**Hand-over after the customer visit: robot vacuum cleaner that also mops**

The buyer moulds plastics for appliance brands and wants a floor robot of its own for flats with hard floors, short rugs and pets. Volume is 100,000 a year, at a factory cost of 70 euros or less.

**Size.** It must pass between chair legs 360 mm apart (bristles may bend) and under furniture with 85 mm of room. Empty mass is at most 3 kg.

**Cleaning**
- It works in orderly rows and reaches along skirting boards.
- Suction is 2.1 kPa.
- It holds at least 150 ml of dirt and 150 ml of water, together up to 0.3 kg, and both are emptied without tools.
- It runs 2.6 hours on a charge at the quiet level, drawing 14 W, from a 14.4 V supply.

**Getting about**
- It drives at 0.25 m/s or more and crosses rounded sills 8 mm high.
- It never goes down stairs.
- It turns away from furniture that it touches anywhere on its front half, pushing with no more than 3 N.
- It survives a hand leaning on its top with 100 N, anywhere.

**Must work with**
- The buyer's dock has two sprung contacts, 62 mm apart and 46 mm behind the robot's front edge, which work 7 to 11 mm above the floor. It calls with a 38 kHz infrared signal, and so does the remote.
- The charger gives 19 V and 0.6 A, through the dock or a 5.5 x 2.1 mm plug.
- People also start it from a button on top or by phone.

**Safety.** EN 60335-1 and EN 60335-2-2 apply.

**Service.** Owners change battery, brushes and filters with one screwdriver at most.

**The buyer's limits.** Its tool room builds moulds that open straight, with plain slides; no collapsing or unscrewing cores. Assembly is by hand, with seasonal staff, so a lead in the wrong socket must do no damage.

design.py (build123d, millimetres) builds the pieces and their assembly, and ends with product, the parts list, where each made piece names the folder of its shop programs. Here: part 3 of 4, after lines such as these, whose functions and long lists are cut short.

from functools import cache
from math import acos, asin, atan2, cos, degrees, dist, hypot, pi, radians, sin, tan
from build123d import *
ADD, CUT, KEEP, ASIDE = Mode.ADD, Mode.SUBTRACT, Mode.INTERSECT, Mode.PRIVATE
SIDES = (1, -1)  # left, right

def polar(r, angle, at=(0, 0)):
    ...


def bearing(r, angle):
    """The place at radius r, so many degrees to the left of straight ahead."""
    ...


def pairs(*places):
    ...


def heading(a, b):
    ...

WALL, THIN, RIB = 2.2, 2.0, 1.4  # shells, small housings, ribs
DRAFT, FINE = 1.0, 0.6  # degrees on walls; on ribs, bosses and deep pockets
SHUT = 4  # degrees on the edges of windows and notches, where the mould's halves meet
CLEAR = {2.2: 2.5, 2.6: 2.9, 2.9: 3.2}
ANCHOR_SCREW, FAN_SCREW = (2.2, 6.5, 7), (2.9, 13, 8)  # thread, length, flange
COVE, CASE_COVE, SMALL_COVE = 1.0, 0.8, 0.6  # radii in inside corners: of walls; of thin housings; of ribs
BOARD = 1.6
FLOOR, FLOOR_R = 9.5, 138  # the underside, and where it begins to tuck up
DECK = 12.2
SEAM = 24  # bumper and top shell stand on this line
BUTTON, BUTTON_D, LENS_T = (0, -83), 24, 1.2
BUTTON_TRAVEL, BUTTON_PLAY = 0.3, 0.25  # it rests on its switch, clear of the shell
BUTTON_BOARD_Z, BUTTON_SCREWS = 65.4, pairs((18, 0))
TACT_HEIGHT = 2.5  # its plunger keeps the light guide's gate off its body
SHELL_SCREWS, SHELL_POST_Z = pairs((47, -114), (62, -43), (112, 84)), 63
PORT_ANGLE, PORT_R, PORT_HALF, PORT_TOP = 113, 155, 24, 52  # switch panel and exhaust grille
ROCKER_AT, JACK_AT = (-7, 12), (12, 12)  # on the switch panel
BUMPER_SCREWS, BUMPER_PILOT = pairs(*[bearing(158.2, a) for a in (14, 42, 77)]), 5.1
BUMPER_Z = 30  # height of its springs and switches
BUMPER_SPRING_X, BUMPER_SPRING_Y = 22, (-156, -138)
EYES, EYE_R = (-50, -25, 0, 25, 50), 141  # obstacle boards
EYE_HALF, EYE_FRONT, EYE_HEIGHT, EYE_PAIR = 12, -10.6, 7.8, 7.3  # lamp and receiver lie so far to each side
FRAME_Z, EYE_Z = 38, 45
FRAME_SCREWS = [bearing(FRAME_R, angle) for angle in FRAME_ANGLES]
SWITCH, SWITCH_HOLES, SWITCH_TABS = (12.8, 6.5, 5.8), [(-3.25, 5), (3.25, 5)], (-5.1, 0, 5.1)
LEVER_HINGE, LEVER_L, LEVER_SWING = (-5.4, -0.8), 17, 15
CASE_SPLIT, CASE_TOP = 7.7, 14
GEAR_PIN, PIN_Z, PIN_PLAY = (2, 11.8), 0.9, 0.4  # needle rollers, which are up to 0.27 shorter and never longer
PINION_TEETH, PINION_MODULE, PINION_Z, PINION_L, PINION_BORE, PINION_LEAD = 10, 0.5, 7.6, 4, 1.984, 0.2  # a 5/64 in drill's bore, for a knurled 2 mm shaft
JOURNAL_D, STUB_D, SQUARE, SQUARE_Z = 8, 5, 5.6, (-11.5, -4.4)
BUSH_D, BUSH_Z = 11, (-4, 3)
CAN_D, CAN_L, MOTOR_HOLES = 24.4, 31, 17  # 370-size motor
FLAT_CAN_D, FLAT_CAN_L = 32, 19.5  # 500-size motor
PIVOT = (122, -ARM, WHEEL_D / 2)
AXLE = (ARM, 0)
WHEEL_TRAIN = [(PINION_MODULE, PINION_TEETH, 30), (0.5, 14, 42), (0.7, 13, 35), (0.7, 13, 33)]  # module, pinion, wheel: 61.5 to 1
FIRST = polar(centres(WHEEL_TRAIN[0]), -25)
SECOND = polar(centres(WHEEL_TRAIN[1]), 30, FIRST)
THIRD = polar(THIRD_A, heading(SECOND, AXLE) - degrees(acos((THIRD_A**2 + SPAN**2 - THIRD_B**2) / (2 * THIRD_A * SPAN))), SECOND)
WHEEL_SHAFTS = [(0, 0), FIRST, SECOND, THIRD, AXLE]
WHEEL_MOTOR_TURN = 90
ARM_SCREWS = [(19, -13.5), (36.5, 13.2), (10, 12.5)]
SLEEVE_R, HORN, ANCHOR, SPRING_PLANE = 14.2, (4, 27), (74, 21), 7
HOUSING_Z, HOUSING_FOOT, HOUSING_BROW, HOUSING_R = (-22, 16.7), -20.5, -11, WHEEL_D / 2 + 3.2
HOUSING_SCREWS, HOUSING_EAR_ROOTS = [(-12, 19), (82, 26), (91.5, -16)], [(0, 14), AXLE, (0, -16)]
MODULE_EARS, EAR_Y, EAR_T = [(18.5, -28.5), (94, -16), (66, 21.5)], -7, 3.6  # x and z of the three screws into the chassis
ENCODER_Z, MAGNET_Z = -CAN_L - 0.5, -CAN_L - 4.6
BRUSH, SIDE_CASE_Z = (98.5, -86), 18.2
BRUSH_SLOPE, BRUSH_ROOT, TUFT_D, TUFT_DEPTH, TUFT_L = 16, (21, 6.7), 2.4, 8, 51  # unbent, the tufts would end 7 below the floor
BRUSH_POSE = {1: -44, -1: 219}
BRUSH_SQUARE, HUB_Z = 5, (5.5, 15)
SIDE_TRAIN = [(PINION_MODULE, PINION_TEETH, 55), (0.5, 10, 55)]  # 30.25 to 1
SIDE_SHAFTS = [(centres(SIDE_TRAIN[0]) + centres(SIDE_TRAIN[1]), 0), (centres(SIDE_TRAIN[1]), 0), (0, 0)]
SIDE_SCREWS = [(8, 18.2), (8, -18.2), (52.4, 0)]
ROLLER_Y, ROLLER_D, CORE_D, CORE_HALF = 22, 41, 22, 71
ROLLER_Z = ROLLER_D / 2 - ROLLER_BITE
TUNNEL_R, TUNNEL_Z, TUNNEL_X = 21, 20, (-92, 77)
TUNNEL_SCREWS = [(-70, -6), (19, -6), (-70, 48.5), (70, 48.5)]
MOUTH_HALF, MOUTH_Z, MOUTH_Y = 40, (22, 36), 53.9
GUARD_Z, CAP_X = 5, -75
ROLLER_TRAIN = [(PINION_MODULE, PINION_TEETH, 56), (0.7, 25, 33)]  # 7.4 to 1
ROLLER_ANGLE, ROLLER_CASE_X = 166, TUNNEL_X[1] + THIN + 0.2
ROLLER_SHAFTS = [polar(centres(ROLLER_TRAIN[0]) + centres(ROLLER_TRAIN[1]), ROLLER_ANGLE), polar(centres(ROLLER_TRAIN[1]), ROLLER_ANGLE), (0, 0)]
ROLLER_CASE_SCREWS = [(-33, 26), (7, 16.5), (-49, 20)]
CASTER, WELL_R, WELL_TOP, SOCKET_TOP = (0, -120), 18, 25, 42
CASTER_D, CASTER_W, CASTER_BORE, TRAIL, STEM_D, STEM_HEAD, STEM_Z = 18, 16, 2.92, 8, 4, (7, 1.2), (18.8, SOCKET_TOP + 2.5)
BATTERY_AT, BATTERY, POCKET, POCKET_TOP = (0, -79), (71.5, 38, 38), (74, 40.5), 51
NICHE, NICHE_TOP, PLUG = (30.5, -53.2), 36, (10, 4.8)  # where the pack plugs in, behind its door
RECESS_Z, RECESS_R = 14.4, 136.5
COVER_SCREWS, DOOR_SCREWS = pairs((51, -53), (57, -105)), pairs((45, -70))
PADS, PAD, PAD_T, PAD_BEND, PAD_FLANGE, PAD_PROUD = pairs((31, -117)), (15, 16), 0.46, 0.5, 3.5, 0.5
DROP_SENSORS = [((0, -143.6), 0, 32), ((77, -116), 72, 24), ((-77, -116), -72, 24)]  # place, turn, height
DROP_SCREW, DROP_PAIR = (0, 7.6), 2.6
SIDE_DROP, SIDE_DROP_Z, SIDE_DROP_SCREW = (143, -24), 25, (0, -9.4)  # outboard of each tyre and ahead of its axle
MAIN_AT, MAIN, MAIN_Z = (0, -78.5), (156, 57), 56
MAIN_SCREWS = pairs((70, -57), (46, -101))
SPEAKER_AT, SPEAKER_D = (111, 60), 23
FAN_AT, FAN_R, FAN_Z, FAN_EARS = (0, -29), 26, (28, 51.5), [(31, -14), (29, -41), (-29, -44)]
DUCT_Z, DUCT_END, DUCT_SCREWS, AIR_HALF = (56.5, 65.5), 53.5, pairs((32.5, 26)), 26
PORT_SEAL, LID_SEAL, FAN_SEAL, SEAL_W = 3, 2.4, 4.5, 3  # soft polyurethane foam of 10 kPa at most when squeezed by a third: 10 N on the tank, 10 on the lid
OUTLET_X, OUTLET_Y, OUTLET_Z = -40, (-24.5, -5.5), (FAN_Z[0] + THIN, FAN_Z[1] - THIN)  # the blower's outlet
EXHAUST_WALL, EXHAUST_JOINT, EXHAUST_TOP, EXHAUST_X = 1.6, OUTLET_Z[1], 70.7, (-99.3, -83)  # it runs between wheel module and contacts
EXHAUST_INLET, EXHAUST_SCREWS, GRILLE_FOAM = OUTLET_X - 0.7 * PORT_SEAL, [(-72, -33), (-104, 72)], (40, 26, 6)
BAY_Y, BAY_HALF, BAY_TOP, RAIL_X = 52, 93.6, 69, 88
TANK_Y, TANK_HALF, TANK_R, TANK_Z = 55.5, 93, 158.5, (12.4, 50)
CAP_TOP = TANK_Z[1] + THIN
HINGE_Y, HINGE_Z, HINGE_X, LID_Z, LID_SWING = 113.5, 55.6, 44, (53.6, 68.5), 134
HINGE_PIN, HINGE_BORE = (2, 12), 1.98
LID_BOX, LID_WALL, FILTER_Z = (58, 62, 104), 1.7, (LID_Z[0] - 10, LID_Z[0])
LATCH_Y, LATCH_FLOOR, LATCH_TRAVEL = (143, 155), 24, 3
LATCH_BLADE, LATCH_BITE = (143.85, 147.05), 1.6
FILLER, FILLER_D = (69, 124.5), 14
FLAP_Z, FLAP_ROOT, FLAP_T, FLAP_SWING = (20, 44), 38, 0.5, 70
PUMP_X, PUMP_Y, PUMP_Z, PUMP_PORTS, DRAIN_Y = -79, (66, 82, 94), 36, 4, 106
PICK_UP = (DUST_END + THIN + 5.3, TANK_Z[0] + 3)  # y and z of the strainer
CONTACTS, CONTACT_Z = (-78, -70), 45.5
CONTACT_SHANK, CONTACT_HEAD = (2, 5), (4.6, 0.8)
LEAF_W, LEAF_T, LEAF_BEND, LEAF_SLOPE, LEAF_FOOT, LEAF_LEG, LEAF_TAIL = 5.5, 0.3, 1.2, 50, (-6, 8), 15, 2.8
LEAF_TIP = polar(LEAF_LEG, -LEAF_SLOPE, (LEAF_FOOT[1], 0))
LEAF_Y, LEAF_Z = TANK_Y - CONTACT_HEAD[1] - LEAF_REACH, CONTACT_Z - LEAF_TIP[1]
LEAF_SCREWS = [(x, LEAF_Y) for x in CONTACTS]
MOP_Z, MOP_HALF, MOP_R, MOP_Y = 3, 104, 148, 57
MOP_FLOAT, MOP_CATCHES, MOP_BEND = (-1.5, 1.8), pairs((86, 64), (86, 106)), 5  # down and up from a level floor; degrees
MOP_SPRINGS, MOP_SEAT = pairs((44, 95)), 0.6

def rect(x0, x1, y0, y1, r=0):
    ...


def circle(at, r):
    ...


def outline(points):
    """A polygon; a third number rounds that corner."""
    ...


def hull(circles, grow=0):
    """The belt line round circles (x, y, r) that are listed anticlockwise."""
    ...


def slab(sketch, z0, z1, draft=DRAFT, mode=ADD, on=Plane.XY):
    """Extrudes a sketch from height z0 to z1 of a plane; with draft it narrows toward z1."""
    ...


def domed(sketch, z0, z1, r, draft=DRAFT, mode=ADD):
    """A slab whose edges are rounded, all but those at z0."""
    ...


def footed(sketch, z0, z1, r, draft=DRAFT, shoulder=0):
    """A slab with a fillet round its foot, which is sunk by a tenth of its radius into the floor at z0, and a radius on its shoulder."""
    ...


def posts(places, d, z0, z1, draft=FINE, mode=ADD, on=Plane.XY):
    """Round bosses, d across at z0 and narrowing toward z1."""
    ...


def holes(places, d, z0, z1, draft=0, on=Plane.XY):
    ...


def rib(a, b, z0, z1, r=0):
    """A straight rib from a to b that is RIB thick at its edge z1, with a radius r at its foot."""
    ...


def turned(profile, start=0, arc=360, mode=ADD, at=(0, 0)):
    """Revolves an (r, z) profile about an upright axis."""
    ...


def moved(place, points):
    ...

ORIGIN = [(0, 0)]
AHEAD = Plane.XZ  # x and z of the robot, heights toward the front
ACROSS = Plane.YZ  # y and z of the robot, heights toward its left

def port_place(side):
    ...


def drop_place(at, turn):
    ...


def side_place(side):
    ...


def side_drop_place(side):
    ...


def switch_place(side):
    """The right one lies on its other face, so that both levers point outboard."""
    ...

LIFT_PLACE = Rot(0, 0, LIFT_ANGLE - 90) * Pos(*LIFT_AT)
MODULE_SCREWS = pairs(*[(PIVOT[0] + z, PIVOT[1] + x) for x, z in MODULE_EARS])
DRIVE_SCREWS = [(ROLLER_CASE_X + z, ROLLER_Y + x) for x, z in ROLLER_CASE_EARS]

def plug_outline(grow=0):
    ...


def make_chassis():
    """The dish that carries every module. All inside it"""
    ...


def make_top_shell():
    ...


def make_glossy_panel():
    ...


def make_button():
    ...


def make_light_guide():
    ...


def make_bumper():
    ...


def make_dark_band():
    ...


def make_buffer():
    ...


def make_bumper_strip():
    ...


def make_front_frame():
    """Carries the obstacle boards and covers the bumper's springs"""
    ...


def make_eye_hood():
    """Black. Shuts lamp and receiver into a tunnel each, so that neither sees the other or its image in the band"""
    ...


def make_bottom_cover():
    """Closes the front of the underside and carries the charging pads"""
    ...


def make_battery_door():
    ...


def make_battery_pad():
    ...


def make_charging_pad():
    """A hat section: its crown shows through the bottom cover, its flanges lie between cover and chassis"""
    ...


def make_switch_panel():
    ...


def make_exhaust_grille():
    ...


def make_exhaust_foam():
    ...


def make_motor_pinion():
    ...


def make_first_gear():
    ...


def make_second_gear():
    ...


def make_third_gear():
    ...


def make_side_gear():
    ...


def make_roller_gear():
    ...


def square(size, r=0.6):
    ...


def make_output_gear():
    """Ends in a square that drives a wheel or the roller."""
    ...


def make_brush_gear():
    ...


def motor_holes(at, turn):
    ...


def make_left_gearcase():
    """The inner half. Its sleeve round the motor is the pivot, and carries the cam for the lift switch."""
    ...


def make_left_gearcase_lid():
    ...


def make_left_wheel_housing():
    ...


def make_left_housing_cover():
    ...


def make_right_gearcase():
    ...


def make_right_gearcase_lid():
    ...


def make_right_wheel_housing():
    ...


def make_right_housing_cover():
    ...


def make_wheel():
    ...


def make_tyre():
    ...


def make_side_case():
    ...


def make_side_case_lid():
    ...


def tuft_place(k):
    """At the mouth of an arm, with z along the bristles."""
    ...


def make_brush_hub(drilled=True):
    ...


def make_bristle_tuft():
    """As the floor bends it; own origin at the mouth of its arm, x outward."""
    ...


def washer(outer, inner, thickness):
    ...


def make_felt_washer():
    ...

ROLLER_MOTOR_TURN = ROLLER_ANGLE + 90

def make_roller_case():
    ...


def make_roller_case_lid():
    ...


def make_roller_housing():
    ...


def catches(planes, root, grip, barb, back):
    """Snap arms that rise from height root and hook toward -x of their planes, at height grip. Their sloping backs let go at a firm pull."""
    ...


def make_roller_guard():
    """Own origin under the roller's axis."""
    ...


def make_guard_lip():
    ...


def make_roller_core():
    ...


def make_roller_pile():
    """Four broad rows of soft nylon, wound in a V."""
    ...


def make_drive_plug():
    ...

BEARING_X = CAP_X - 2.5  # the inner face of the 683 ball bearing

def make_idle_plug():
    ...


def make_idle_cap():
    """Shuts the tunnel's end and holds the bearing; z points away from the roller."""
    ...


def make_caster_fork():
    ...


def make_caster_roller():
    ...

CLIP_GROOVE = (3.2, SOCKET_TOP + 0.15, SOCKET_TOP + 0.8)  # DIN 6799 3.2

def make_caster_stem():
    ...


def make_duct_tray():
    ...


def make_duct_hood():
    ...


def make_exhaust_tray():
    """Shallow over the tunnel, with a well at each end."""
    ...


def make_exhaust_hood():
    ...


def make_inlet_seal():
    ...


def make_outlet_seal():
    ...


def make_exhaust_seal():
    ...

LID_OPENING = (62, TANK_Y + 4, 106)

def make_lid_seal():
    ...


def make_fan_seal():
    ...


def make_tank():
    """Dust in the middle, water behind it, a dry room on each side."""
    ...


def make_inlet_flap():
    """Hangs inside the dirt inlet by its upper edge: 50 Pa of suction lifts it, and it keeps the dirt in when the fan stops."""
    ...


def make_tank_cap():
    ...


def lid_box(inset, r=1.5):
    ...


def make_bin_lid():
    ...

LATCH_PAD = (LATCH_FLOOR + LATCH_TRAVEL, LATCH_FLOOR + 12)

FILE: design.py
def make_tank_latch():
    (front, rear), (low, pad), (face, back), tip = LATCH_Y, LATCH_PAD, LATCH_BLADE, BAY_TOP + LATCH_BITE
    with BuildPart() as part:
        slab(rect(-11.5, 11.5, front + 0.55, rear - 0.35, 1), low, pad, FINE)
        slab(rect(-10, 10, face - 0.15, back + 0.15), pad, TANK_Z[1], 0.5)
        slab(rect(-7.1, 7.1, face, back), TANK_Z[1], tip, 0.5)
        slab(outline([(face, BAY_TOP - 0.6), (back - 0.65, tip), (face, tip)]), -8, 8, 0, CUT, ACROSS)  # lead-in, 41 degrees
        domed(rect(-9.8, 9.8, front + 2.6, rear - 1.7, 1), low, pad - 1.8, SMALL_COVE, FINE, CUT)
    return part.part


def make_fill_plug():
    r = FILLER_D / 2
    with BuildPart() as part:
        turned([(0.5, 0), (r - 1.5, 0), (r - 1.4, -5), (r - 0.3, -5), (r + 0.6, -2.8), (r + 0.15, -THIN), (r + 0.15, 0), (r + 3, 0), (r + 3, 2, 0.8), (0.5, 2)])  # with an air hole
        slab(rect(r, r + 9, -3, 3, 1.5), 0, 1.5, 0)
    return part.part


def make_tank_contact():
    (shank, length), (head, height) = CONTACT_SHANK, CONTACT_HEAD
    with BuildPart() as part:
        turned([(0, -length), (shank / 2 - 0.2, -length), (shank / 2, 0.3 - length), (shank / 2, 0), (head / 2, 0), (head / 2, height, 0.3), (0, height)])
    return part.part


def make_contact_leaf():
    """Presses on a contact of the tank and feeds the pump. Own origin under its screw."""
    (heel, knee), outer = LEAF_FOOT, LEAF_BEND + LEAF_T
    end = polar(LEAF_TAIL, LEAF_SLOPE - 180, LEAF_TIP)
    under_side = [(heel, 0), (knee, 0, LEAF_BEND), (*LEAF_TIP, LEAF_BEND), end]
    over_side = [(heel, LEAF_T), (knee + LEAF_T * tan(radians(LEAF_SLOPE / 2)), LEAF_T, outer), (LEAF_TIP[0] + LEAF_T / sin(radians(LEAF_SLOPE)), LEAF_TIP[1], outer), polar(LEAF_T, LEAF_SLOPE - 90, end)]
    with BuildPart() as part:
        slab(outline(under_side + over_side[::-1]), -LEAF_W / 2, LEAF_W / 2, 0, on=ACROSS)
        holes(ORIGIN, CLEAR[2.6], 0, LEAF_T)
    return part.part


def mop_outline(grow=0):
    with BuildSketch(mode=ASIDE) as sketch:
        Circle(MOP_R + grow)
        add(rect(-MOP_HALF - grow, MOP_HALF + grow, MOP_Y - grow, 200), mode=KEEP)
        fillet(sketch.vertices(), 8 + grow)
    return sketch.sketch


MOP_OUTLETS, MOP_TAPES = pairs((20, DRAIN_Y), (60, DRAIN_Y)), [(-48, 88), (48, 88), (0, 128)]
MOP_SNAPS = [Plane((x, y, 0), (x / abs(x), 0, 0), (0, -x / abs(x), 0)) for x, y in MOP_CATCHES], MOP_Z + THIN, TANK_Z[0] + THIN - MOP_FLOAT[0], 0.75, 55


def mop_nose(mode):
    """The block that the ramp at the plate's front is cut from."""
    slab(rect(10 - MOP_HALF, MOP_HALF - 10, MOP_Y - 6, MOP_Y + 1.5), MOP_Z, MOP_Z + THIN + 2.5, SHUT, mode)


def make_mop_plate():
    """Floats on its four catches, so that only its springs and its weight press the cloth down."""
    top, stands, stop = MOP_Z + THIN, pairs((50, 65), (38, 128)), TANK_Z[0] - MOP_FLOAT[1]
    with BuildPart() as part:
        slab(mop_outline(), MOP_Z, top + 2.5, 4)
        domed(mop_outline(-THIN), top + 2.5, top, SMALL_COVE, 4, CUT)
        with BuildPart():
            slab(outline([(MOP_Y + 1, MOP_Z), (MOP_Y, MOP_Z), (MOP_Y - 4.4, top + 1.9), (MOP_Y - 4.5, top + 2.5), (MOP_Y + 1, top + 2.5)]), -MOP_HALF, MOP_HALF, 0, on=ACROSS)
            mop_nose(KEEP)
        footed(rect(-83.2, 83.2, DRAIN_Y - 4.5, DRAIN_Y + 4.5, 3), top, top + 4.5, CASE_COVE)  # the gutter under the pump's drain
        domed(rect(-81.8, 81.8, DRAIN_Y - 2.9, DRAIN_Y + 2.9, 1.5), top + 4.5, top, CASE_COVE, DRAFT, CUT)
        holes(MOP_OUTLETS, 2, MOP_Z, top)
        for at in stands:
            footed(circle(at, 4.5), top, stop, SMALL_COVE)
            domed(circle(at, 3), stop, top, SMALL_COVE, DRAFT, CUT)
        posts(MOP_SPRINGS, 5.2, top, top + THIN, 3)  # each spring's end coil grips its peg
        catches(*MOP_SNAPS)
        for x in (-92, -66, -22, 0, 22, 66, 92):
            rib((x, MOP_Y + 1), (x, DRAIN_Y - 4), top, top + 2.5, SMALL_COVE)
        for x, y in MOP_TAPES:
            slab(rect(x - 30.3, x + 30.3, y - 6.3, y + 6.3, 1), MOP_Z, MOP_Z + 0.6, 0, CUT)
    return part.part


# ---------------------------------------------------------------- bare boards
def board(sketch, screws, d):
    with BuildPart() as part:
        slab(sketch, 0, BOARD, 0)
        holes(screws, d, 0, BOARD)
    return part.part


BOARDS = {  # edges x0, x1, y0, y1 and screw holes
    "main": ((-MAIN[0] / 2, MAIN[0] / 2, -MAIN[1] / 2, MAIN[1] / 2), [(x - MAIN_AT[0], y - MAIN_AT[1]) for x, y in MAIN_SCREWS]),
    "button": ((-22, 22, -10, 22), BUTTON_SCREWS),
    "obstacle": ((-EYE_HALF, EYE_HALF, EYE_FRONT, 12), ORIGIN),
    "drop": ((-6.5, 6.5, -3.4, 19), [DROP_SCREW]),
    "side drop": ((-3.5, 3.5, -13, 18.5), [SIDE_DROP_SCREW]),
}
BOARD_CORNER, TERMINALS, FLAT_TERMINALS = 2, [(0, 9), (0, -9)], [(3, -12), (-3, -12)]
ENCODER_CIRCLES = [(0, 0, CAN_D / 2), (16, -5, 3), (16, 5, 3)]
DROP_PLUG, SIDE_DROP_PLUG, EYE_PLUG, ENCODER_PLUG, BUTTON_PLUG = (0, 15), (0, 12.4), (0, 8.5), (14.5, 0), (0, 18.6)
FRONT_ROW, REAR_ROW, SIDE_ROW = -103, -54, 74
POWER_ROW, POWER_PITCH, POWER_Z = -59, 3, MAIN_Z + BOARD + 2.5  # two Micro-Fit 3.0 headers lie flat, with their mouths at the rear edge
POWER_PEG = (3, 4.32)  # the hole for a header's peg, and how far it lies from the pins
SOCKETS = {  # on the main board: place and turn
    **{name: ((x, FRONT_ROW), 0) for name, x in {"drop 3": -67.5, "eye 2": -56, "right bump": -36, "pad 2": -24, "eye 3": -12, "drop 1": 0, "pad 1": 24, "left bump": 36, "eye 4": 56, "drop 2": 67.5}.items()},
    **{name: ((x, FRONT_ROW + 7), 0) for name, x in {"drop 5": -56, "drop 4": 56}.items()},
    **{name: ((x, REAR_ROW), 0) for name, x in {"pump": -47, "fan": -35, "button": -22, "roller": 14, "jack": 53, "speaker": 60.5}.items()},
    **{name: ((x, POWER_ROW), 0) for name, x in {"battery": NICHE[0], "switch": 43}.items()},
    **{name: ((SIDE_ROW, y), 90) for name, y in {"eye 5": -95, "left brush": -85.5, "left wheel": -75, "left lift": -64.5}.items()},
    **{name: ((-SIDE_ROW, y), 90) for name, y in {"eye 1": -95, "right brush": -85.5, "right wheel": -75, "right lift": -64.5}.items()},
}
PLUG_PITCH = {"PH": 2, "EH": 2.5, "ZH": 1.5, "PicoBlade": 1.25, "Micro-Fit": POWER_PITCH}
PLUG_SERIES = {  # leads with unlike pins differ in series or in ways, so that none fits where it would do harm; the pump's has three ways, the middle one blank
    **dict.fromkeys(SOCKETS, "PH"),
    **dict.fromkeys(("battery", "switch"), "Micro-Fit"),
    **dict.fromkeys(("pad 1", "pad 2", "jack", "fan"), "EH"),
    **dict.fromkeys(("left bump", "right bump", "left lift", "right lift"), "ZH"),
    "speaker": "PicoBlade",
}


def plain_board(name, screw=2.6):
    edges, screws = BOARDS[name]
    return board(rect(*edges, BOARD_CORNER), screws, CLEAR[screw])


def make_main_board():
    with BuildPart() as part:
        add(plain_board("main"))
        holes([(SOCKETS[name][0][0] - MAIN_AT[0], POWER_ROW + POWER_PEG[1] - MAIN_AT[1]) for name in ("battery", "switch")], POWER_PEG[0], 0, BOARD)
    return part.part


def make_button_board():
    return plain_board("button", 2.2)


def make_obstacle_board():
    return plain_board("obstacle")


def make_drop_board():
    return plain_board("drop")


def make_side_drop_board():
    return plain_board("side drop")


def make_encoder_board():
    with BuildPart() as part:
        add(board(hull(ENCODER_CIRCLES), ORIGIN, 6.8))
        holes(TERMINALS, 1.6, 0, BOARD)
    return part.part


# ---------------------------------------------------------------- bought parts and springs
@cache
def make_screw(d, length, head=None, height=None):
    """Pan head with a cross recess; thread-forming unless the head's sizes are given."""
    point = (0.1 * d, 0.8 * d) if head is None else (0.38 * d, 0.12 * d)
    head, height = head or 1.9 * d, height or 0.83 * d
    with BuildPart() as part:
        turned([(0, -length), (point[0], -length), (d / 2, point[1] - length), (d / 2, 0), (head / 2, 0), (head / 2, 0.55 * height), (head / 3, height), (0, height)])
        for turn in (0, 90):
            slab(Rot(0, 0, turn) * rect(-0.5 * d, 0.5 * d, -0.11 * d, 0.11 * d), height, 0.45 * height, 0, CUT)
    return part.part


def make_flange_screw(d, length, flange):
    with BuildPart() as part:
        add(make_screw(d, length))
        posts(ORIGIN, flange, 0, 0.6, 0)
    return part.part


def make_pin(d, length):
    with BuildPart() as part:
        posts(ORIGIN, d, 0, length, 0)
        chamfer(part.edges().filter_by(GeomType.CIRCLE), d / 10)
    return part.part


def can(d, length, tabs):
    """A brushed motor's case; z = 0 at its face."""
    with BuildPart() as part:
        posts(ORIGIN, d, 0, -length, 0)
        fillet(part.edges().filter_by(GeomType.CIRCLE), 0.8)
        posts(ORIGIN, 6.4, 1.5, -length - 1.5, 0)
        posts(tabs, 1.5, -length, -length - 2.6, 0)
        holes(ORIGIN, d - 6, -4, 4 - length)
        holes(ORIGIN, 2.06, 1.5, -length - 1.5)
        holes(motor_holes((0, 0), 0), 3, 0, -3)
    return part.part


def rotor(d, length, front, rear):
    with BuildPart() as part:
        posts(ORIGIN, 2, front, -length - rear, 0)
        posts(ORIGIN, d - 7, -4.1, 4.1 - length, 0)
    return part.part


def make_wheel_motor():
    return can(CAN_D, CAN_L, TERMINALS)


def make_wheel_rotor():
    return rotor(CAN_D, CAN_L, PINION_Z + PINION_L, 7.5)


def make_roller_motor():
    return can(CAN_D, CAN_L, TERMINALS)


def make_roller_rotor():
    return rotor(CAN_D, CAN_L, PINION_Z + PINION_L, 1)


def make_side_motor():
    return can(FLAT_CAN_D, FLAT_CAN_L, FLAT_TERMINALS)


def make_side_rotor():
    return rotor(FLAT_CAN_D, FLAT_CAN_L, CASE_TOP - PINION_Z, 1)


def make_encoder_magnet():
    return washer(14, 1.97, 2.5)


def make_bush():
    return washer(BUSH_D, JOURNAL_D, BUSH_Z[1] - BUSH_Z[0])


def make_snap_switch():
    """Own origin in the middle of the face that the lever lies on."""
    (length, depth, height), (x, y) = SWITCH, LEVER_HINGE
    with BuildPart() as part:
        slab(rect(-length / 2, length / 2, 0, depth), -height / 2, height / 2, 0)
        slab(rect(length / 2 - 1, length / 2, y + 0.3, 0), -height / 2, height / 2, 0)
        for side in SIDES:
            slab(rect(x - 1, x + 1, y - 0.9, 0), side * 2.05, side * height / 2, 0)
        for tab in SWITCH_TABS:
            slab(rect(tab - 0.2, tab + 0.2, depth, depth + 2.5), -0.5, 0.5, 0)
        holes(SWITCH_HOLES, 2.25, -height / 2, height / 2)
        holes([LEVER_HINGE], 0.86, -height / 2, height / 2)
    return part.part


def make_switch_lever():
    at_rest = Pos(*LEVER_HINGE) * Rot(0, 0, -LEVER_SWING)
    with BuildPart() as part:
        slab(at_rest * outline([(-1, 0), (LEVER_L, 0), (LEVER_L, 0.3), (-0.7, 0.3), (-0.7, 0.56), (-1, 0.56)]), -2, 2, 0)
        posts([LEVER_HINGE], 0.8, -SWITCH[2] / 2, SWITCH[2] / 2, 0)
    return part.part


def make_tact_switch():
    with BuildPart() as part:
        slab(square(5.2, 0.4), 0, 1.5, 0)
        holes(ORIGIN, 2.1, 1.5, 0.4)
    return part.part


def make_tact_plunger():
    with BuildPart() as part:
        posts(ORIGIN, 2, 0.4 + BUTTON_TRAVEL, TACT_HEIGHT, 0)
    return part.part


def make_fan():
    """A centrifugal blower with its motor and driver underneath; own origin on its axis."""
    (low, high), ears = FAN_Z, moved(Pos(-FAN_AT[0], -FAN_AT[1]), FAN_EARS)
    front, rear = (y - FAN_AT[1] for y in OUTLET_Y)
    with BuildPart() as part:
        posts(ORIGIN, 2 * FAN_R, low, high, 0)
        slab(rect(OUTLET_X, 0, front - 1.5, rear + 1.5), low, high, 0)
        posts(ORIGIN, 27, low, 17.2, 0)
        posts(ORIGIN, 27.5, high, high + 2, 0)
        for at in ears:
            slab(hull([(*at, 5.5), (at[0] * 0.7, at[1] * 0.7, 5.5)]), low, low + THIN, 0)
        holes(ORIGIN, 2 * FAN_R - 3, low + THIN, high - WALL)
        slab(rect(OUTLET_X, 0, front, rear), *OUTLET_Z, 0, CUT)
        holes(ORIGIN, 24.5, high - WALL, high + 2)
        holes(ORIGIN, 3.06, 19, low + THIN)
        holes(ears, 6, low, low + THIN)
    return part.part


def make_impeller():
    low, high = FAN_Z[0] + THIN + 0.5, FAN_Z[1] - 2.5
    with BuildPart() as part:
        posts(ORIGIN, 3, 19, low, 0)
        turned([(0, low), (21, low), (21, low + 1.2), (7, low + 2), (2, low + 8), (0, low + 8)])
        for k in range(9):
            slab(Rot(0, 0, 40 * k) * outline([(9, 0), (16, 5), (17.5, 11), (16.7, 11.2), (15.3, 5.5), (8.6, 0.8)]), low + 1, high, 0)
    return part.part


def make_fan_grommet():
    with BuildPart() as part:
        turned([(1.5, 0), (4, 0), (4, 2), (3, 2), (3, 2 + THIN), (4, 2 + THIN), (4, 6), (1.5, 6)])
    return part.part


def make_battery():
    length, width, height = BATTERY
    with BuildPart() as part:
        slab(rect(-width / 2, width / 2, 0, height, 9), -length / 2, length / 2, 0, on=ACROSS)
        fillet(part.faces().filter_by(Axis.X).edges(), 1.5)
    return part.part

def make_battery_socket():
    """Clips into a wall of 2 mm, whose upper face is at z = 0."""
    half = PLUG[0] / 2
    with BuildPart() as part:
        slab(plug_outline(), -7, 4, 0)
        slab(plug_outline(0.6), 0, 1.2, 0)
        slab(outline([(-half - 0.5, -THIN), (half + 0.5, -THIN), (half - 0.1, -5), (0.1 - half, -5)]), -1.5, 1.5, 0, on=AHEAD)
        slab(plug_outline(-0.7), -7, -1, 0, CUT)
    return part.part


def make_battery_plug():
    with BuildPart() as part:
        slab(plug_outline(-0.68), -7, -1, 0)
        slab(plug_outline(), -10, -7, 0)
    return part.part


def make_speaker():
    with BuildPart() as part:
        turned([(0, 1), (SPEAKER_D / 2 - 2, 1), (SPEAKER_D / 2 - 2, 0), (SPEAKER_D / 2, 0), (SPEAKER_D / 2, 3), (6, 3.4), (6, 5), (0, 5)])
    return part.part


def make_rocker():
    with BuildPart() as part:
        slab(rect(-10.5, 10.5, -7.5, 7.5, 1), 0, 2, 0)
        slab(rect(-9.5, 9.5, -6.35, 6.35), 0, -11, 0)
        slab(outline([(-8.3, 2), (8.3, 2), (8.3, 5.1), (0, 3.1), (-8.3, 2.2)]), -5, 5, 0, on=AHEAD)
        for x in (-3.5, 3.5):
            slab(rect(x - 0.4, x + 0.4, -2.4, 2.4), -11, -17.1, 0)
        slab(outline([(-10.1, -THIN), (10.1, -THIN), (9.4, -8), (-9.4, -8)]), -3, 3, 0, on=AHEAD)  # its clips
    return part.part


def make_jack():
    with BuildPart() as part:
        turned([(0, -13), (3.25, -13), (3.25, -8), (4, -8), (4, 0), (5, 0), (5, 2), (2.85, 2), (2.85, -7), (1, -7), (1, 1), (0, 1)])
    return part.part


def make_jack_nut():
    with BuildPart() as part:
        with BuildSketch():
            RegularPolygon(6.5, 6, major_radius=False, rotation=30)
            Circle(4, mode=CUT)
        extrude(amount=4)
    return part.part


def make_bearing_outer():
    return washer(7, 4.4, 3)


def make_bearing_inner():
    return washer(4.3, 3, 3)


def make_clip():
    with BuildPart() as part:
        add(washer(7, CLIP_GROOVE[0], 0.6))
        slab(outline([(0, -1.35), (4, -1.6), (4, 1.6), (0, 1.35)]), 0, 0.6, 0, CUT)
    return part.part


def make_pump():
    """Own origin on its axis at the tank's frame; the upper port draws."""
    tail, neck, face = PUMP_Y
    ports = [(0, PUMP_PORTS), (0, -PUMP_PORTS)]
    with BuildPart() as part:
        posts(ORIGIN, 12, -tail, -neck, 0, on=AHEAD)
        slab(square(15, 2), -neck, -face, 0, on=AHEAD)
        posts(ports, 2.5, -face, -face - 5, 0, on=AHEAD)
        holes(ports, 1.5, -face - 5, -face + 4, on=AHEAD)
        slab(rect(-2, 2, -5, 5), -face + 2, -face + 6, 0, CUT, AHEAD)
    return part.part


def tube(z, bend_y, end_z, bend=5):
    """A 2 x 4 silicone tube from a port of the pump, back and then down."""
    start = (PUMP_X, PUMP_Y[2] + 0.5, z)
    with BuildPart() as part:
        with BuildLine() as path:
            FilletPolyline(start, (PUMP_X, bend_y, z), (PUMP_X, bend_y, end_z), radius=bend)
        with BuildSketch(Plane(start, z_dir=(0, 1, 0))):
            Circle(2)
            Circle(1, mode=CUT)
        sweep(path=path.line)
    return part.part


def make_inlet_tube():
    return tube(PUMP_Z + PUMP_PORTS, PICK_UP[0], PICK_UP[1] + 4)


def make_strainer():
    with BuildPart() as part:
        turned([(2.3, 0), (3, 0), (3, 4), (1.2, 4), (1.2, 8), (0.8, 8), (0.8, 3.3), (2.3, 3.3)])
        slab(rect(-4, 4, -1.2, 1.2), 0.6, 3, 0, CUT)
    return part.part


def make_outlet_tube():
    return tube(PUMP_Z - PUMP_PORTS, DRAIN_Y, TANK_Z[0] + THIN + 0.3)


def filter_frame(z0, z1, inset):
    slab(lid_box(inset), z0, z1, 0)
    slab(lid_box(4, 0), z0, z1, 0, CUT)


def make_fine_filter():
    (low, high), (half, front, rear) = FILTER_Z, LID_BOX
    folds = [(3.5 - half + (2 * half - 7) * k / 40, (low + 1, high - 1.5)[k % 2]) for k in range(41)]
    with BuildPart() as part:
        filter_frame(low, high, LID_WALL + 0.3)
        fillet(part.faces().sort_by(Axis.Z)[-1].outer_wire().edges(), SMALL_COVE)
        slab(outline(folds + [(x, z + 0.9) for x, z in folds[::-1]]), -front - 3, -rear + 3, 0, on=AHEAD)
    return part.part


def make_mesh_filter():
    low, (half, front, rear) = FILTER_Z[0] - 3, LID_BOX
    with BuildPart() as part:
        filter_frame(low, FILTER_Z[0], LID_WALL - 0.3)
        slab(rect(3 - half, half - 3, front + 3, rear - 3), low + 1, low + 1.3, 0)
        for x in (-half / 3, half / 3):
            slab(rect(x - 1, x + 1, front + 3, rear - 3), low, FILTER_Z[0], 0)
    return part.part


def make_mop_cloth():
    with BuildPart() as part:
        slab(mop_outline(2), 0, MOP_Z, 0)
        fillet(part.faces().sort_by(Axis.Z)[0].edges(), 1.5)
    return part.part


def make_hook_tape():
    with BuildPart() as part:
        slab(rect(-30, 30, -6, 6, 1), -0.4, 0.6, 0)
    return part.part


SPRINGS = {  # wire, outside, active coils, free length, fitted length
    "suspension": (0.8, 7.5, 44, 48, round(dist(HORN, ANCHOR) - GEAR_PIN[0] / 2 - 2.5, 2)),
    "bumper": (0.4, 5.6, 15, 21.5, BUMPER_SPRING_Y[1] - BUMPER_SPRING_Y[0]),  # the two give 0.8 N at rest, 1.2 where the switches trip and 1.8 at the end of the travel
    "latch": (0.45, 5.8, 5, 15, round(LATCH_PAD[1] - 1.8 - LATCH_FLOOR, 1)),
    "mop": (0.35, 5.8, 4, 11.5, round(TANK_Z[0] + MOP_SEAT - MOP_Z - THIN, 1)),  # the two give 1.4 N
}


def coil(name):
    wire, outer, _, _, fitted = SPRINGS[name]
    return washer(outer, outer - 2 * wire, fitted)


def make_suspension_spring():
    return coil("suspension")


def make_bumper_spring():
    return coil("bumper")


def make_latch_spring():
    return coil("latch")


def make_mop_spring():
    return coil("mop")


# ---------------------------------------------------------------- where things sit
ON_SIDE = Plane.YZ.location


def in_module(side, at=(0, 0), z=0, turn=0, flip=False):
    """A place in a wheel module; the right one takes the same pieces turned over."""
    return Pos(side * PIVOT[0], *PIVOT[1:]) * ON_SIDE * Pos(*at, side * z) * Rot(0, 0, turn) * Rot(180 * ((side < 0) != flip), 0, 0)


def module_frame(side):
    return Pos(side * PIVOT[0], *PIVOT[1:]) * ON_SIDE


def in_side(side, at=(0, 0), z=0, turn=0, flip=False):
    return side_place(side) * Pos(*at, z) * Rot(0, 0, turn) * Rot(180 * flip, 0, 0)


def in_drive(at=(0, 0), z=0, turn=0, flip=False):
    return Pos(ROLLER_CASE_X, ROLLER_Y, ROLLER_Z) * ON_SIDE * Pos(*at, z) * Rot(0, 0, turn) * Rot(180 * flip, 0, 0)


def on_roller(x, flip=False):
    return in_drive(z=x - ROLLER_CASE_X, flip=flip)


def on_port(side, at=(0, 0), z=0):
    return port_place(side) * Pos(0, -PORT_R, SEAM) * AHEAD.location * Pos(*at, z)


def facing_rear(x, y, z):
    return Pos(x, y, z) * Rot(-90, 0, 0)


def under(x, y, z):
    return Pos(x, y, z) * Rot(180, 0, 0)


def phases(shafts, train, last=0):
    """How each shaft is turned, from the motor on, so that its teeth mesh."""
    turns = [last]
    for (_, pinion, wheel), a, b in reversed(list(zip(train, shafts, shafts[1:]))):
        way = heading(b, a)
        turns.insert(0, way + 180 + 180 / pinion + (way - turns[0]) * wheel / pinion)
    return turns


def spot(place, *point):
    return [round(v, 2) for v in (place * Pos(*point or (0, 0, 0))).position]


WHEEL_TURNS, ROLLER_TURNS = phases(WHEEL_SHAFTS, WHEEL_TRAIN), phases(ROLLER_SHAFTS, ROLLER_TRAIN)
BRUSH_TURN = {side: BRUSH_POSE[side] - 90 - 90 * side for side in SIDES}
SIDE_TURNS = {side: phases(SIDE_SHAFTS, SIDE_TRAIN, BRUSH_TURN[side]) for side in SIDES}
SPRING_WAY = heading(HORN, ANCHOR)
SPRING_START = polar(GEAR_PIN[0] / 2, SPRING_WAY, HORN)
LATCH_SPRING_AT = (0, sum(LATCH_Y) / 2 + 1)
CASTER_AXLE = (0, CASTER[1] + TRAIL, CASTER_D / 2)
FLAP_PLACE = Pos(0, TANK_Y + THIN, TANK_Z[1]) * Rot(90 + DRAFT, 0, 0) * Pos(0, FLAP_Z[0] - TANK_Z[1], -FLAP_T)


def lift_switch(side):
    return module_frame(side) * LIFT_PLACE * Pos(0, 0, side * (HOUSING_Z[0] + THIN + SWITCH[2] / 2))


def suspension(side):
    return in_module(side, SPRING_START, SPRING_PLANE, SPRING_WAY) * Rot(0, 90, 0)


def encoder(side):
    return in_module(side, z=ENCODER_Z, turn=90, flip=True)


def drop_board(at, turn, z):
    return Pos(0, 0, z) * drop_place(at, turn)


def side_drop_board(side):
    return Pos(0, 0, SIDE_DROP_Z) * side_drop_place(side)


def eye_board(angle):
    return Pos(*bearing(EYE_R, angle), EYE_Z) * Rot(0, 0, angle)


def brush(side):
    return Pos(side * BRUSH[0], BRUSH[1], 0) * Rot(0, 0, BRUSH_POSE[side])


if __name__ == "__main__":
    pinion, pin, output, bush, tuft = make_motor_pinion(), make_pin(*GEAR_PIN), make_output_gear(), make_bush(), make_bristle_tuft()
    switch, lever, motor_screw = make_snap_switch(), make_switch_lever(), make_screw(3, 4, 5.6, 2.4)
    assembly = Compound(children=[
        Location() * make_chassis(),  # Chassis-1
        Location() * make_top_shell(),  # Top shell-1
        Location() * make_glossy_panel(),  # Glossy panel-1
        Pos(*BUTTON) * make_button(),  # Button-1
        Pos(*BUTTON) * make_light_guide(),  # Light guide-1
        Pos(*BUTTON, BUTTON_BOARD_Z) * make_button_board(),  # Button board-1
        Pos(*BUTTON, BUTTON_BOARD_Z + BOARD) * make_tact_switch(),  # Tact switch-1
        Pos(*BUTTON, BUTTON_BOARD_Z + BOARD) * make_tact_plunger(),  # Tact plunger-1
        *[under(*at, BUTTON_BOARD_Z) * make_screw(2.2, 6.5) for at in moved(Pos(*BUTTON), BUTTON_SCREWS)],  # Button screw
        *[under(*at, SHELL_POST_Z - THIN) * make_screw(2.9, 9.5) for at in SHELL_SCREWS],  # Shell screw
        on_port(1) * make_switch_panel(),  # Switch panel-1
        on_port(1, ROCKER_AT) * make_rocker(),  # Power switch-1
        on_port(1, JACK_AT) * make_jack(),  # Charging jack-1
        on_port(1, JACK_AT, -THIN - 4) * make_jack_nut(),  # Jack nut-1
        on_port(-1) * make_exhaust_grille(),  # Exhaust grille-1
        on_port(-1, z=-THIN - GRILLE_FOAM[2]) * make_exhaust_foam(),  # Exhaust foam-1
        # bumper
        Location() * make_bumper(),  # Bumper-1
        Location() * make_dark_band(),  # Dark band-1
        Location() * make_buffer(),  # Buffer-1
        Location() * make_bumper_strip(),  # Bumper strip-1
        *[under(*at, SEAM - THIN) * make_screw(2.2, 6.5) for at in BUMPER_SCREWS],  # Strip screw
        *[facing_rear(side * BUMPER_SPRING_X, BUMPER_SPRING_Y[0], BUMPER_Z) * make_bumper_spring() for side in SIDES],  # Bumper spring
        *[place * switch for place in (*map(switch_place, SIDES), *map(lift_switch, SIDES))],  # Snap switch
        *[place * lever for place in (*map(switch_place, SIDES), *map(lift_switch, SIDES))],  # Switch lever
        *[Pos(*moved(switch_place(side), SWITCH_HOLES)[0], BUMPER_Z + SWITCH[2] / 2) * make_screw(2.2, 13) for side in SIDES],  # Switch screw
        *[in_module(side, moved(LIFT_PLACE, SWITCH_HOLES)[0], HOUSING_Z[0] + THIN + SWITCH[2]) * make_screw(2.2, 13) for side in SIDES],  # Switch screw
        # wheel modules
        module_frame(1) * make_left_wheel_housing(),  # Left wheel housing-1
        module_frame(1) * make_left_housing_cover(),  # Left housing cover-1
        module_frame(1) * make_left_gearcase(),  # Left gearcase-1
        module_frame(1) * make_left_gearcase_lid(),  # Left gearcase lid-1
        module_frame(-1) * make_right_wheel_housing(),  # Right wheel housing-1
        module_frame(-1) * make_right_housing_cover(),  # Right housing cover-1
        module_frame(-1) * make_right_gearcase(),  # Right gearcase-1
        module_frame(-1) * make_right_gearcase_lid(),  # Right gearcase lid-1
        *[in_module(side, turn=WHEEL_MOTOR_TURN) * make_wheel_motor() for side in SIDES],  # Wheel motor
        *[in_module(side) * make_wheel_rotor() for side in SIDES],  # Wheel rotor
        *[encoder(side) * make_encoder_board() for side in SIDES],  # Encoder board
        *[in_module(side, z=MAGNET_Z, flip=True) * make_encoder_magnet() for side in SIDES],  # Encoder magnet
        *[in_module(side, z=PINION_Z, turn=WHEEL_TURNS[0]) * pinion for side in SIDES],  # Motor pinion
        *[in_module(side, FIRST, turn=WHEEL_TURNS[1]) * make_first_gear() for side in SIDES],  # First gear
        *[in_module(side, SECOND, turn=WHEEL_TURNS[2]) * make_second_gear() for side in SIDES],  # Second gear
        *[in_module(side, THIRD, turn=WHEEL_TURNS[3]) * make_third_gear() for side in SIDES],  # Third gear
        *[in_module(side, AXLE) * output for side in SIDES],  # Output gear
        *[in_module(side, AXLE, BUSH_Z[0]) * bush for side in SIDES],  # Bush
        *[in_module(side, at, PIN_Z) * pin for side in SIDES for at in (FIRST, SECOND, THIRD, HORN)],  # Pin
        *[in_module(side, at, THIN) * motor_screw for side in SIDES for at in motor_holes((0, 0), WHEEL_MOTOR_TURN)],  # Motor screw
        *[in_module(side, at, CASE_SPLIT + 1.8) * make_screw(2.6, 8) for side in SIDES for at in ARM_SCREWS],  # Gearcase screw
        *[in_module(side, AXLE) * make_wheel() for side in SIDES],  # Wheel
        *[in_module(side, AXLE) * make_tyre() for side in SIDES],  # Tyre
        *[in_module(side, AXLE, SQUARE_Z[0] - 2, flip=True) * make_screw(2.9, 9.5) for side in SIDES],  # Wheel screw
        *[suspension(side) * make_suspension_spring() for side in SIDES],  # Suspension spring
        *[in_module(side, ANCHOR, SPRING_PLANE - 3.8, flip=True) * make_flange_screw(*ANCHOR_SCREW) for side in SIDES],  # Anchor screw
        *[in_module(side, at, THIN) * make_screw(2.6, 8) for side in SIDES for at in HOUSING_SCREWS],  # Housing screw
        *[Pos(*at, PIVOT[2] + EAR_Y + EAR_T) * make_screw(2.9, 9.5) for at in MODULE_SCREWS],  # Module screw
        # side brushes
        *[in_side(side) * make_side_case() for side in SIDES],  # Side case
        *[in_side(side) * make_side_case_lid() for side in SIDES],  # Side case lid
        *[in_side(side, SIDE_SHAFTS[0], CASE_TOP, 90, True) * make_side_motor() for side in SIDES],  # Side motor
        *[in_side(side, SIDE_SHAFTS[0], CASE_TOP, 90, True) * make_side_rotor() for side in SIDES],  # Side rotor
        *[in_side(side, SIDE_SHAFTS[0], PINION_Z + PINION_L, SIDE_TURNS[side][0], True) * pinion for side in SIDES],  # Motor pinion
        *[in_side(side, SIDE_SHAFTS[1], 0, SIDE_TURNS[side][1]) * make_side_gear() for side in SIDES],  # Side gear
        *[in_side(side, turn=BRUSH_TURN[side]) * make_brush_gear() for side in SIDES],  # Brush gear
        *[in_side(side, SIDE_SHAFTS[1], PIN_Z) * pin for side in SIDES],  # Pin
        *[in_side(side, at, CASE_TOP - 1.8, flip=True) * motor_screw for side in SIDES for at in motor_holes(SIDE_SHAFTS[0], 90)],  # Motor screw
        *[in_side(side, at, CASE_SPLIT + THIN) * make_screw(2.6, 10) for side in SIDES for at in SIDE_SCREWS],  # Side screw
        *[brush(side) * Pos(0, 0, HUB_Z[1]) * make_felt_washer() for side in SIDES],  # Felt washer
        *[brush(side) * make_brush_hub() for side in SIDES],  # Brush hub
        *[brush(side) * tuft_place(k) * Rot(0, -90 - BRUSH_SLOPE, 0) * tuft for side in SIDES for k in range(3)],  # Bristle tuft
        *[under(*at, HUB_Z[0] + 3) * make_screw(2.6, 8) for at in pairs(BRUSH)],  # Brush screw
        # roller
        Location() * make_roller_housing(),  # Roller housing-1
        *[Pos(*at, TUNNEL_Z + THIN) * make_screw(2.6, 8) for at in TUNNEL_SCREWS + DRIVE_SCREWS],  # Tunnel screw
        in_drive() * make_roller_case(),  # Roller case-1
        in_drive() * make_roller_case_lid(),  # Roller case lid-1
        in_drive(ROLLER_SHAFTS[0], turn=ROLLER_MOTOR_TURN) * make_roller_motor(),  # Roller motor-1
        in_drive(ROLLER_SHAFTS[0]) * make_roller_rotor(),  # Roller rotor-1
        in_drive(ROLLER_SHAFTS[0], PINION_Z, ROLLER_TURNS[0]) * pinion,  # Motor pinion-5
        in_drive(ROLLER_SHAFTS[1], turn=ROLLER_TURNS[1]) * make_roller_gear(),  # Roller gear-1
        in_drive() * output,  # Output gear-3
        in_drive(z=BUSH_Z[0]) * bush,  # Bush-3
        in_drive(ROLLER_SHAFTS[1], PIN_Z) * pin,  # Pin-11
        *[in_drive(at, THIN) * motor_screw for at in motor_holes(ROLLER_SHAFTS[0], ROLLER_MOTOR_TURN)],  # Motor screw
        *[in_drive(at, CASE_SPLIT + THIN) * make_screw(2.6, 8) for at in ROLLER_CASE_SCREWS],  # Gearcase screw
        on_roller(0) * make_roller_core(),  # Roller core-1
        on_roller(0) * make_roller_pile(),  # Roller pile-1
        on_roller(CORE_HALF) * make_drive_plug(),  # Drive plug-1
        on_roller(-CORE_HALF, True) * make_idle_plug(),  # Idle plug-1
        on_roller(-CORE_HALF + 5.5, True) * make_pin(3, 16),  # Roller pin-1
        on_roller(BEARING_X, True) * make_bearing_inner(),  # Bearing inner ring-1
        on_roller(BEARING_X, True) * make_bearing_outer(),  # Bearing outer ring-1
        on_roller(CAP_X) * Rot(0, 180, 0) * make_idle_cap(),  # Idle cap-1
        Pos(0, ROLLER_Y) * make_roller_guard(),  # Roller guard-1
        Pos(0, ROLLER_Y) * make_guard_lip(),  # Guard lip-1
        # caster
        Pos(*CASTER) * make_caster_fork(),  # Caster fork-1
        Pos(*CASTER) * make_caster_stem(),  # Caster stem-1
        Pos(*CASTER, CLIP_GROOVE[1] + 0.03) * make_clip(),  # Caster clip-1
        Pos(*CASTER_AXLE) * ON_SIDE * make_caster_roller(),  # Caster roller-1
        Pos(*CASTER_AXLE) * ON_SIDE * Pos(0, 0, -11) * make_pin(3, 22),  # Caster pin-1
        # air path
        Pos(*FAN_AT) * make_fan(),  # Fan-1
        Pos(*FAN_AT) * make_impeller(),  # Impeller-1
        *[Pos(*at, FAN_Z[0] - 2) * make_fan_grommet() for at in FAN_EARS],  # Fan grommet
        *[Pos(*at, FAN_Z[0] + 4) * make_flange_screw(*FAN_SCREW) for at in FAN_EARS],  # Fan screw
        Pos(*FAN_AT, DUCT_Z[0] - THIN - FAN_SEAL) * make_fan_seal(),  # Fan seal-1
        Location() * make_duct_tray(),  # Duct tray-1
        Location() * make_duct_hood(),  # Duct hood-1
        *[Pos(*at, DUCT_Z[0]) * make_screw(2.6, 8) for at in DUCT_SCREWS],  # Duct screw
        Pos(0, MOUTH_Y, TUNNEL_Z) * Rot(FINE, 0, 0) * facing_rear(0, 0, sum(MOUTH_Z) / 2 - TUNNEL_Z) * make_inlet_seal(),  # Inlet seal-1
        facing_rear(0, DUCT_END, sum(DUCT_Z) / 2) * make_outlet_seal(),  # Outlet seal-1
        Location() * make_exhaust_tray(),  # Exhaust tray-1
        Location() * make_exhaust_hood(),  # Exhaust hood-1
        Pos(EXHAUST_INLET, sum(OUTLET_Y) / 2, EXHAUST_JOINT) * Rot(0, FINE, 0) * ON_SIDE * Pos(0, sum(OUTLET_Z) / 2 - EXHAUST_JOINT) * make_exhaust_seal(),  # Exhaust seal-1
        *[Pos(*at, EXHAUST_JOINT + THIN) * make_screw(2.6, 10) for at in EXHAUST_SCREWS],  # Exhaust screw
        # tank and mop
        Location() * make_tank(),  # Tank-1
        Location() * make_tank_cap(),  # Tank cap-1
        FLAP_PLACE * make_inlet_flap(),  # Inlet flap-1
        Location() * make_bin_lid(),  # Bin lid-1
        *[Pos(side * HINGE_X - HINGE_PIN[1] / 2, HINGE_Y, HINGE_Z) * ON_SIDE * make_pin(*HINGE_PIN) for side in SIDES],  # Hinge pin
        Pos(0, sum(LID_OPENING[1:]) / 2, LID_Z[0] - LID_SEAL) * make_lid_seal(),  # Lid seal-1
        Location() * make_fine_filter(),  # Fine filter-1
        Location() * make_mesh_filter(),  # Mesh filter-1
        Location() * make_tank_latch(),  # Tank latch-1
        Pos(*LATCH_SPRING_AT, LATCH_FLOOR) * make_latch_spring(),  # Latch spring-1
        Pos(*FILLER, CAP_TOP) * make_fill_plug(),  # Fill plug-1
        Pos(PUMP_X, 0, PUMP_Z) * make_pump(),  # Pump-1
        Location() * make_inlet_tube(),  # Inlet tube-1
        Pos(PUMP_X, *PICK_UP) * make_strainer(),  # Strainer-1
        Location() * make_outlet_tube(),  # Outlet tube-1
        *[Pos(x, TANK_Y, CONTACT_Z) * AHEAD.location * make_tank_contact() for x in CONTACTS],  # Tank contact
        *[Pos(*at, LEAF_Z) * make_contact_leaf() for at in LEAF_SCREWS],  # Contact leaf
        *[Pos(*at, LEAF_Z + LEAF_T) * make_screw(2.6, 8) for at in LEAF_SCREWS],  # Contact screw
        Location() * make_mop_plate(),  # Mop plate-1
        *[Pos(*at, MOP_Z + THIN) * make_mop_spring() for at in MOP_SPRINGS],  # Mop spring
        *[Pos(*at, MOP_Z) * make_hook_tape() for at in MOP_TAPES],  # Hook tape
        Location() * make_mop_cloth(),  # Mop cloth-1
        # electrics and underside
        Pos(*MAIN_AT, MAIN_Z) * make_main_board(),  # Main board-1
        *[Pos(*at, MAIN_Z + BOARD) * make_screw(2.6, 8) for at in MAIN_SCREWS],  # Main board screw
        Location() * make_front_frame(),  # Front frame-1
        *[Pos(*at, FRAME_Z + THIN) * make_screw(2.6, 8) for at in FRAME_SCREWS],  # Frame screw
        *[eye_board(angle) * make_obstacle_board() for angle in EYES],  # Obstacle board
        *[eye_board(angle) * Pos(0, 0, BOARD) * make_eye_hood() for angle in EYES],  # Eye hood
        *[eye_board(angle) * Pos(0, 0, BOARD + THIN) * make_screw(2.6, 10) for angle in EYES],  # Eye screw
        *[drop_board(*sensor) * make_drop_board() for sensor in DROP_SENSORS],  # Drop sensor board
        *[drop_board(*sensor) * Pos(*DROP_SCREW, BOARD) * make_screw(2.6, 8) for sensor in DROP_SENSORS],  # Sensor screw
        *[side_drop_board(side) * make_side_drop_board() for side in SIDES],  # Side drop board
        *[side_drop_board(side) * Pos(*SIDE_DROP_SCREW, BOARD) * make_screw(2.6, 8) for side in SIDES],  # Sensor screw
        Pos(*SPEAKER_AT, DECK) * make_speaker(),  # Speaker-1
        Pos(*BATTERY_AT, POCKET_TOP - BATTERY[2]) * make_battery(),  # Battery-1
        Pos(*NICHE, NICHE_TOP) * make_battery_socket(),  # Battery socket-1
        Pos(*NICHE, NICHE_TOP) * make_battery_plug(),  # Battery plug-1
        Pos(*BATTERY_AT, FLOOR + THIN) * make_battery_pad(),  # Battery pad-1
        *[Pos(*BATTERY_AT, POCKET_TOP - BATTERY[2] / 2) * Rot(0, 0, 90 * k) * ON_SIDE * Pos(0, 0, BATTERY[k % 2] / 2) * make_battery_pad() for k in range(4)],  # Battery pad
        Location() * make_battery_door(),  # Battery door-1
        Location() * make_bottom_cover(),  # Bottom cover-1
        *[Pos(*at, FLOOR - PAD_PROUD) * make_charging_pad() for at in PADS],  # Charging pad
        *[under(*at, RECESS_Z - THIN) * make_screw(2.6, 8) for at in COVER_SCREWS + DOOR_SCREWS],  # Cover screw
    ])

    # ------------------------------------------------------------ pieces
    BLACK, GLOSS, WHITE, GREY = "#1c1b1c plastic", "#050505 plastic", "#ecebe4 plastic", "#8a8c90 plastic"
    POM = "acetal (POM)"

    def made(material, finish, *names, **more):
        return {name: {"folder": name.lower().replace(" ", "_"), "material": material, "finish": finish, **more} for name in names}

    def bought(what, material, finish, grams, **more):
        return {"bought": what, "material": material, "finish": finish, "grams": grams, **more}

    def motor(name, what, grams, rotor_grams):
        tapped = [{"male": False, "d": 3, "pitch": 0.5, "from": [x, y, 0], "to": [x, y, -3]} for x, y in motor_holes((0, 0), 0)]
        return {f"{name} motor": bought(what, "steel", "zinc steel", grams, threads=tapped), f"{name} rotor": bought(what, "steel", "steel", rotor_grams)}

    def flange_screw(d, length, flange):
        thread = {"male": True, "d": d, "pitch": -round(0.36 * d, 1), "from": [0, 0, 0], "to": [0, 0, -length]}
        return bought(f"thread-forming flange-head screw {d} x {length}, flange {flange}", "steel", "zinc steel", round(0.008 * d**2 * length + 0.15, 1), threads=[thread])

    def copies(name, first, last=None):
        return [f"{name}-{k}" for k in range(first, (last or first) + 1)]

    SCREWS = {
        "TAPPING 2.2x6.5": ("Strip", "Button"), "TAPPING 2.2x13": ("Switch",), "TAPPING 2.6x10": ("Side", "Eye", "Exhaust"),
        "TAPPING 2.6x8": ("Gearcase", "Housing", "Brush", "Tunnel", "Duct", "Contact", "Main board", "Frame", "Sensor", "Cover"),
        "TAPPING 2.9x9.5": ("Shell", "Wheel", "Module"),
        "ISO7045 M3x4": ("Motor",),  # with a dry nylon locking patch; the motors take 2 mm of thread and no more
    }
    BLOWER = "brushless fan motor 14.4 V 20 W, 25000 rpm, 2.1 kPa, with impeller, scroll, driver, ball bearings and speed output"
    CLOTH = "microfibre mop cloth, 4 mm pile, with three self-adhesive hook tapes 12 x 60"
    MICRO, TACT = "snap-action microswitch 12.8 x 5.8 x 6.5 with 17 mm lever, 0.3 N, 30 V 0.1 A", "tact switch 5.2 x 5.2 x 2.5, 12 V 50 mA"
    pieces = {
        **made("ABS", BLACK, "Chassis", "Top shell", "Bumper strip", "Front frame", "Bottom cover", "Battery door", "Switch panel", "Exhaust grille", "Mop plate"),
        **made("ABS", "#262425 plastic", "Bumper"),
        **made("PC-ABS", BLACK, "Roller housing", *[f"{hand} {name}" for hand in ("Left", "Right") for name in ("wheel housing", "housing cover")]),
        **made(POM, BLACK, *[f"{case}{half}" for case in ("Left gearcase", "Right gearcase", "Side case", "Roller case") for half in ("", " lid")]),  # shafts run in these, and they bear oil and grease
        **made("ABS", BLACK, "Wheel", "Brush hub", "Duct tray", "Duct hood", "Exhaust tray", "Exhaust hood", "Eye hood"),
        **made("ABS", "#3a3b3e plastic", "Roller guard", "Roller core", "Drive plug", "Idle plug", "Idle cap"),
        **made("PC", "#34373d plastic", "Tank", "Tank cap", "Bin lid"),
        **made("PC", GLOSS, "Glossy panel", "Dark band", "Button"),
        **made("PC", "#7fe0d8 plastic", "Light guide"),
        **made(POM, WHITE, "First gear", "Third gear", "Side gear", "Roller gear"),
        **made("PA6", "#d9d4bd plastic", "Second gear", "Output gear", "Brush gear"),
        **made(POM, BLACK, "Caster fork", "Caster roller"),
        **made(POM, GREY, "Tank latch"),
        **made("TPE", "#2c2c2e rubber", "Tyre"),
        **made("rubber EPDM", "#222122 rubber", "Buffer", "Guard lip", "Inlet flap"),
        **made("silicone", "grey rubber", "Fill plug"),
        **made("foam", "dark grey foam", "Inlet seal", "Outlet seal", "Lid seal", "Fan seal", "Exhaust seal", "Exhaust foam", "Battery pad"),
        **made("felt", "grey felt", "Felt washer"),
        **made("brass C360", "brass", "Motor pinion"),
        **made("brass C260", "nickel", "Charging pad", "Tank contact"),
        **made("phosphor bronze", "nickel", "Contact leaf", flexible=True),
        **made("cold-heading steel C10C", "zinc steel", "Caster stem"),
        **made("spring steel", "steel", "Suspension spring", "Bumper spring"),
        **made("stainless steel 304", "stainless steel", "Latch spring", "Mop spring"),
        **made("FR4", "green", "Main board", "Button board", "Obstacle board", "Drop sensor board", "Side drop board", "Encoder board"),
        **motor("Wheel", "brushed DC motor RC-370, 12 V 1.3 W, 4900 rpm, 2.5 mN m, with both shaft ends knurled", 36, 16),
        **motor("Side", "brushed DC motor RF-500TB, 12 V 0.6 W, 4600 rpm, 1.2 mN m, with knurled shaft", 32, 13),
        **motor("Roller", "brushed DC motor RC-370, 12 V 4.5 W, 8500 rpm, 5 mN m, with knurled shaft", 38, 17),
        "Fan": bought(BLOWER, "PBT-GF30", BLACK, 85),
        "Impeller": bought(BLOWER, "PBT-GF30", GREY, 25),
        "Snap switch": bought(MICRO, "PBT-GF30", BLACK, 0.6),
        "Switch lever": bought(MICRO, "stainless steel 304", "stainless steel", 0.2),
        "Tact switch": bought(TACT, "PA6", BLACK, 0.1),
        "Tact plunger": bought(TACT, "brass", "brass", 0.02),
        "Battery": bought("lithium-ion battery pack 4 x 18650, 14.4 V 2600 mAh, with protection board and thermistor", "PVC", "#1f63c9 plastic", 200),
        "Battery socket": bought("keyed 3-pin panel socket, 3 mm pitch, 8.5 A", "PA6", BLACK, 0.8),
        "Battery plug": bought("keyed 3-pin plug with friction lock, 3 mm pitch, 8.5 A", "PA6", BLACK, 0.5),
        "Pump": bought("diaphragm water pump 5 V 0.5 W, 30 ml/min", "PP", WHITE, 14),
        "Speaker": bought("speaker 23 mm, 8 ohm 0.5 W", "steel", BLACK, 4),
        "Encoder magnet": bought("multipole plastic-bonded ferrite magnet 14 x 2 x 2.5", "ferrite", "dark grey plastic", 1.6),
        "Bush": bought("oil-filled sintered bronze bush 8 x 11 x 7, knurled outside", "sintered bronze", "bronze", 2),
        "Fan grommet": bought("rubber damping grommet 3 x 8 x 6, with spacer sleeve", "rubber", "black rubber", 0.3),
        "Bristle tuft": bought("nylon bristle tuft 2.4 x 59", "PA6", "#2a2829 plastic", 0.3, flexible=True),
        "Roller pile": bought("soft nylon pile, 9 high, on woven backing 142 long", "fabric", "#55575c fabric", 18),
        "Fine filter": bought("pleated fine dust filter 112 x 38 x 10, with foam rim", "card", WHITE, 12),
        "Mesh filter": bought("nylon mesh filter in a soft rubber frame, 113 x 39", "TPE", "grey rubber", 4),
        "Mop cloth": bought(CLOTH, "fabric", "#5d6168 fabric", 16),
        "Hook tape": bought(CLOTH, "PA6", BLACK, 0.5),
        "Inlet tube": bought("silicone tube 2 x 4, 44 long", "silicone", "clear", 0.5, tube=4),
        "Strainer": bought("nylon mesh strainer 6 x 4, with a barb for 2 mm tube", "PA6", WHITE, 0.1),
        "Outlet tube": bought("silicone tube 2 x 4, 27 long", "silicone", "clear", 0.3, tube=4),
        "Power switch": {"bought": "SWITCH rocker"},
        "Charging jack": {"bought": "JACK 5.5x2.1"},
        "Jack nut": {"bought": "ISO4035 M8x1"},
        "Bearing inner ring": {"bought": "BEARING 683"},
        "Bearing outer ring": {"bought": "BEARING 683"},
        "Caster clip": {"bought": "DIN6799 3.2"},

        "Pin": bought("hardened needle roller 2 x 11.8, DIN 5402-3", "bearing steel 100Cr6", "steel", 0.3),
        "Hinge pin": bought("knurled stainless pin 2 x 12", "stainless steel 304", "stainless steel", 0.3),
        "Roller pin": bought("steel pin 3 x 16, knurled at one end", "steel", "steel", 0.9),
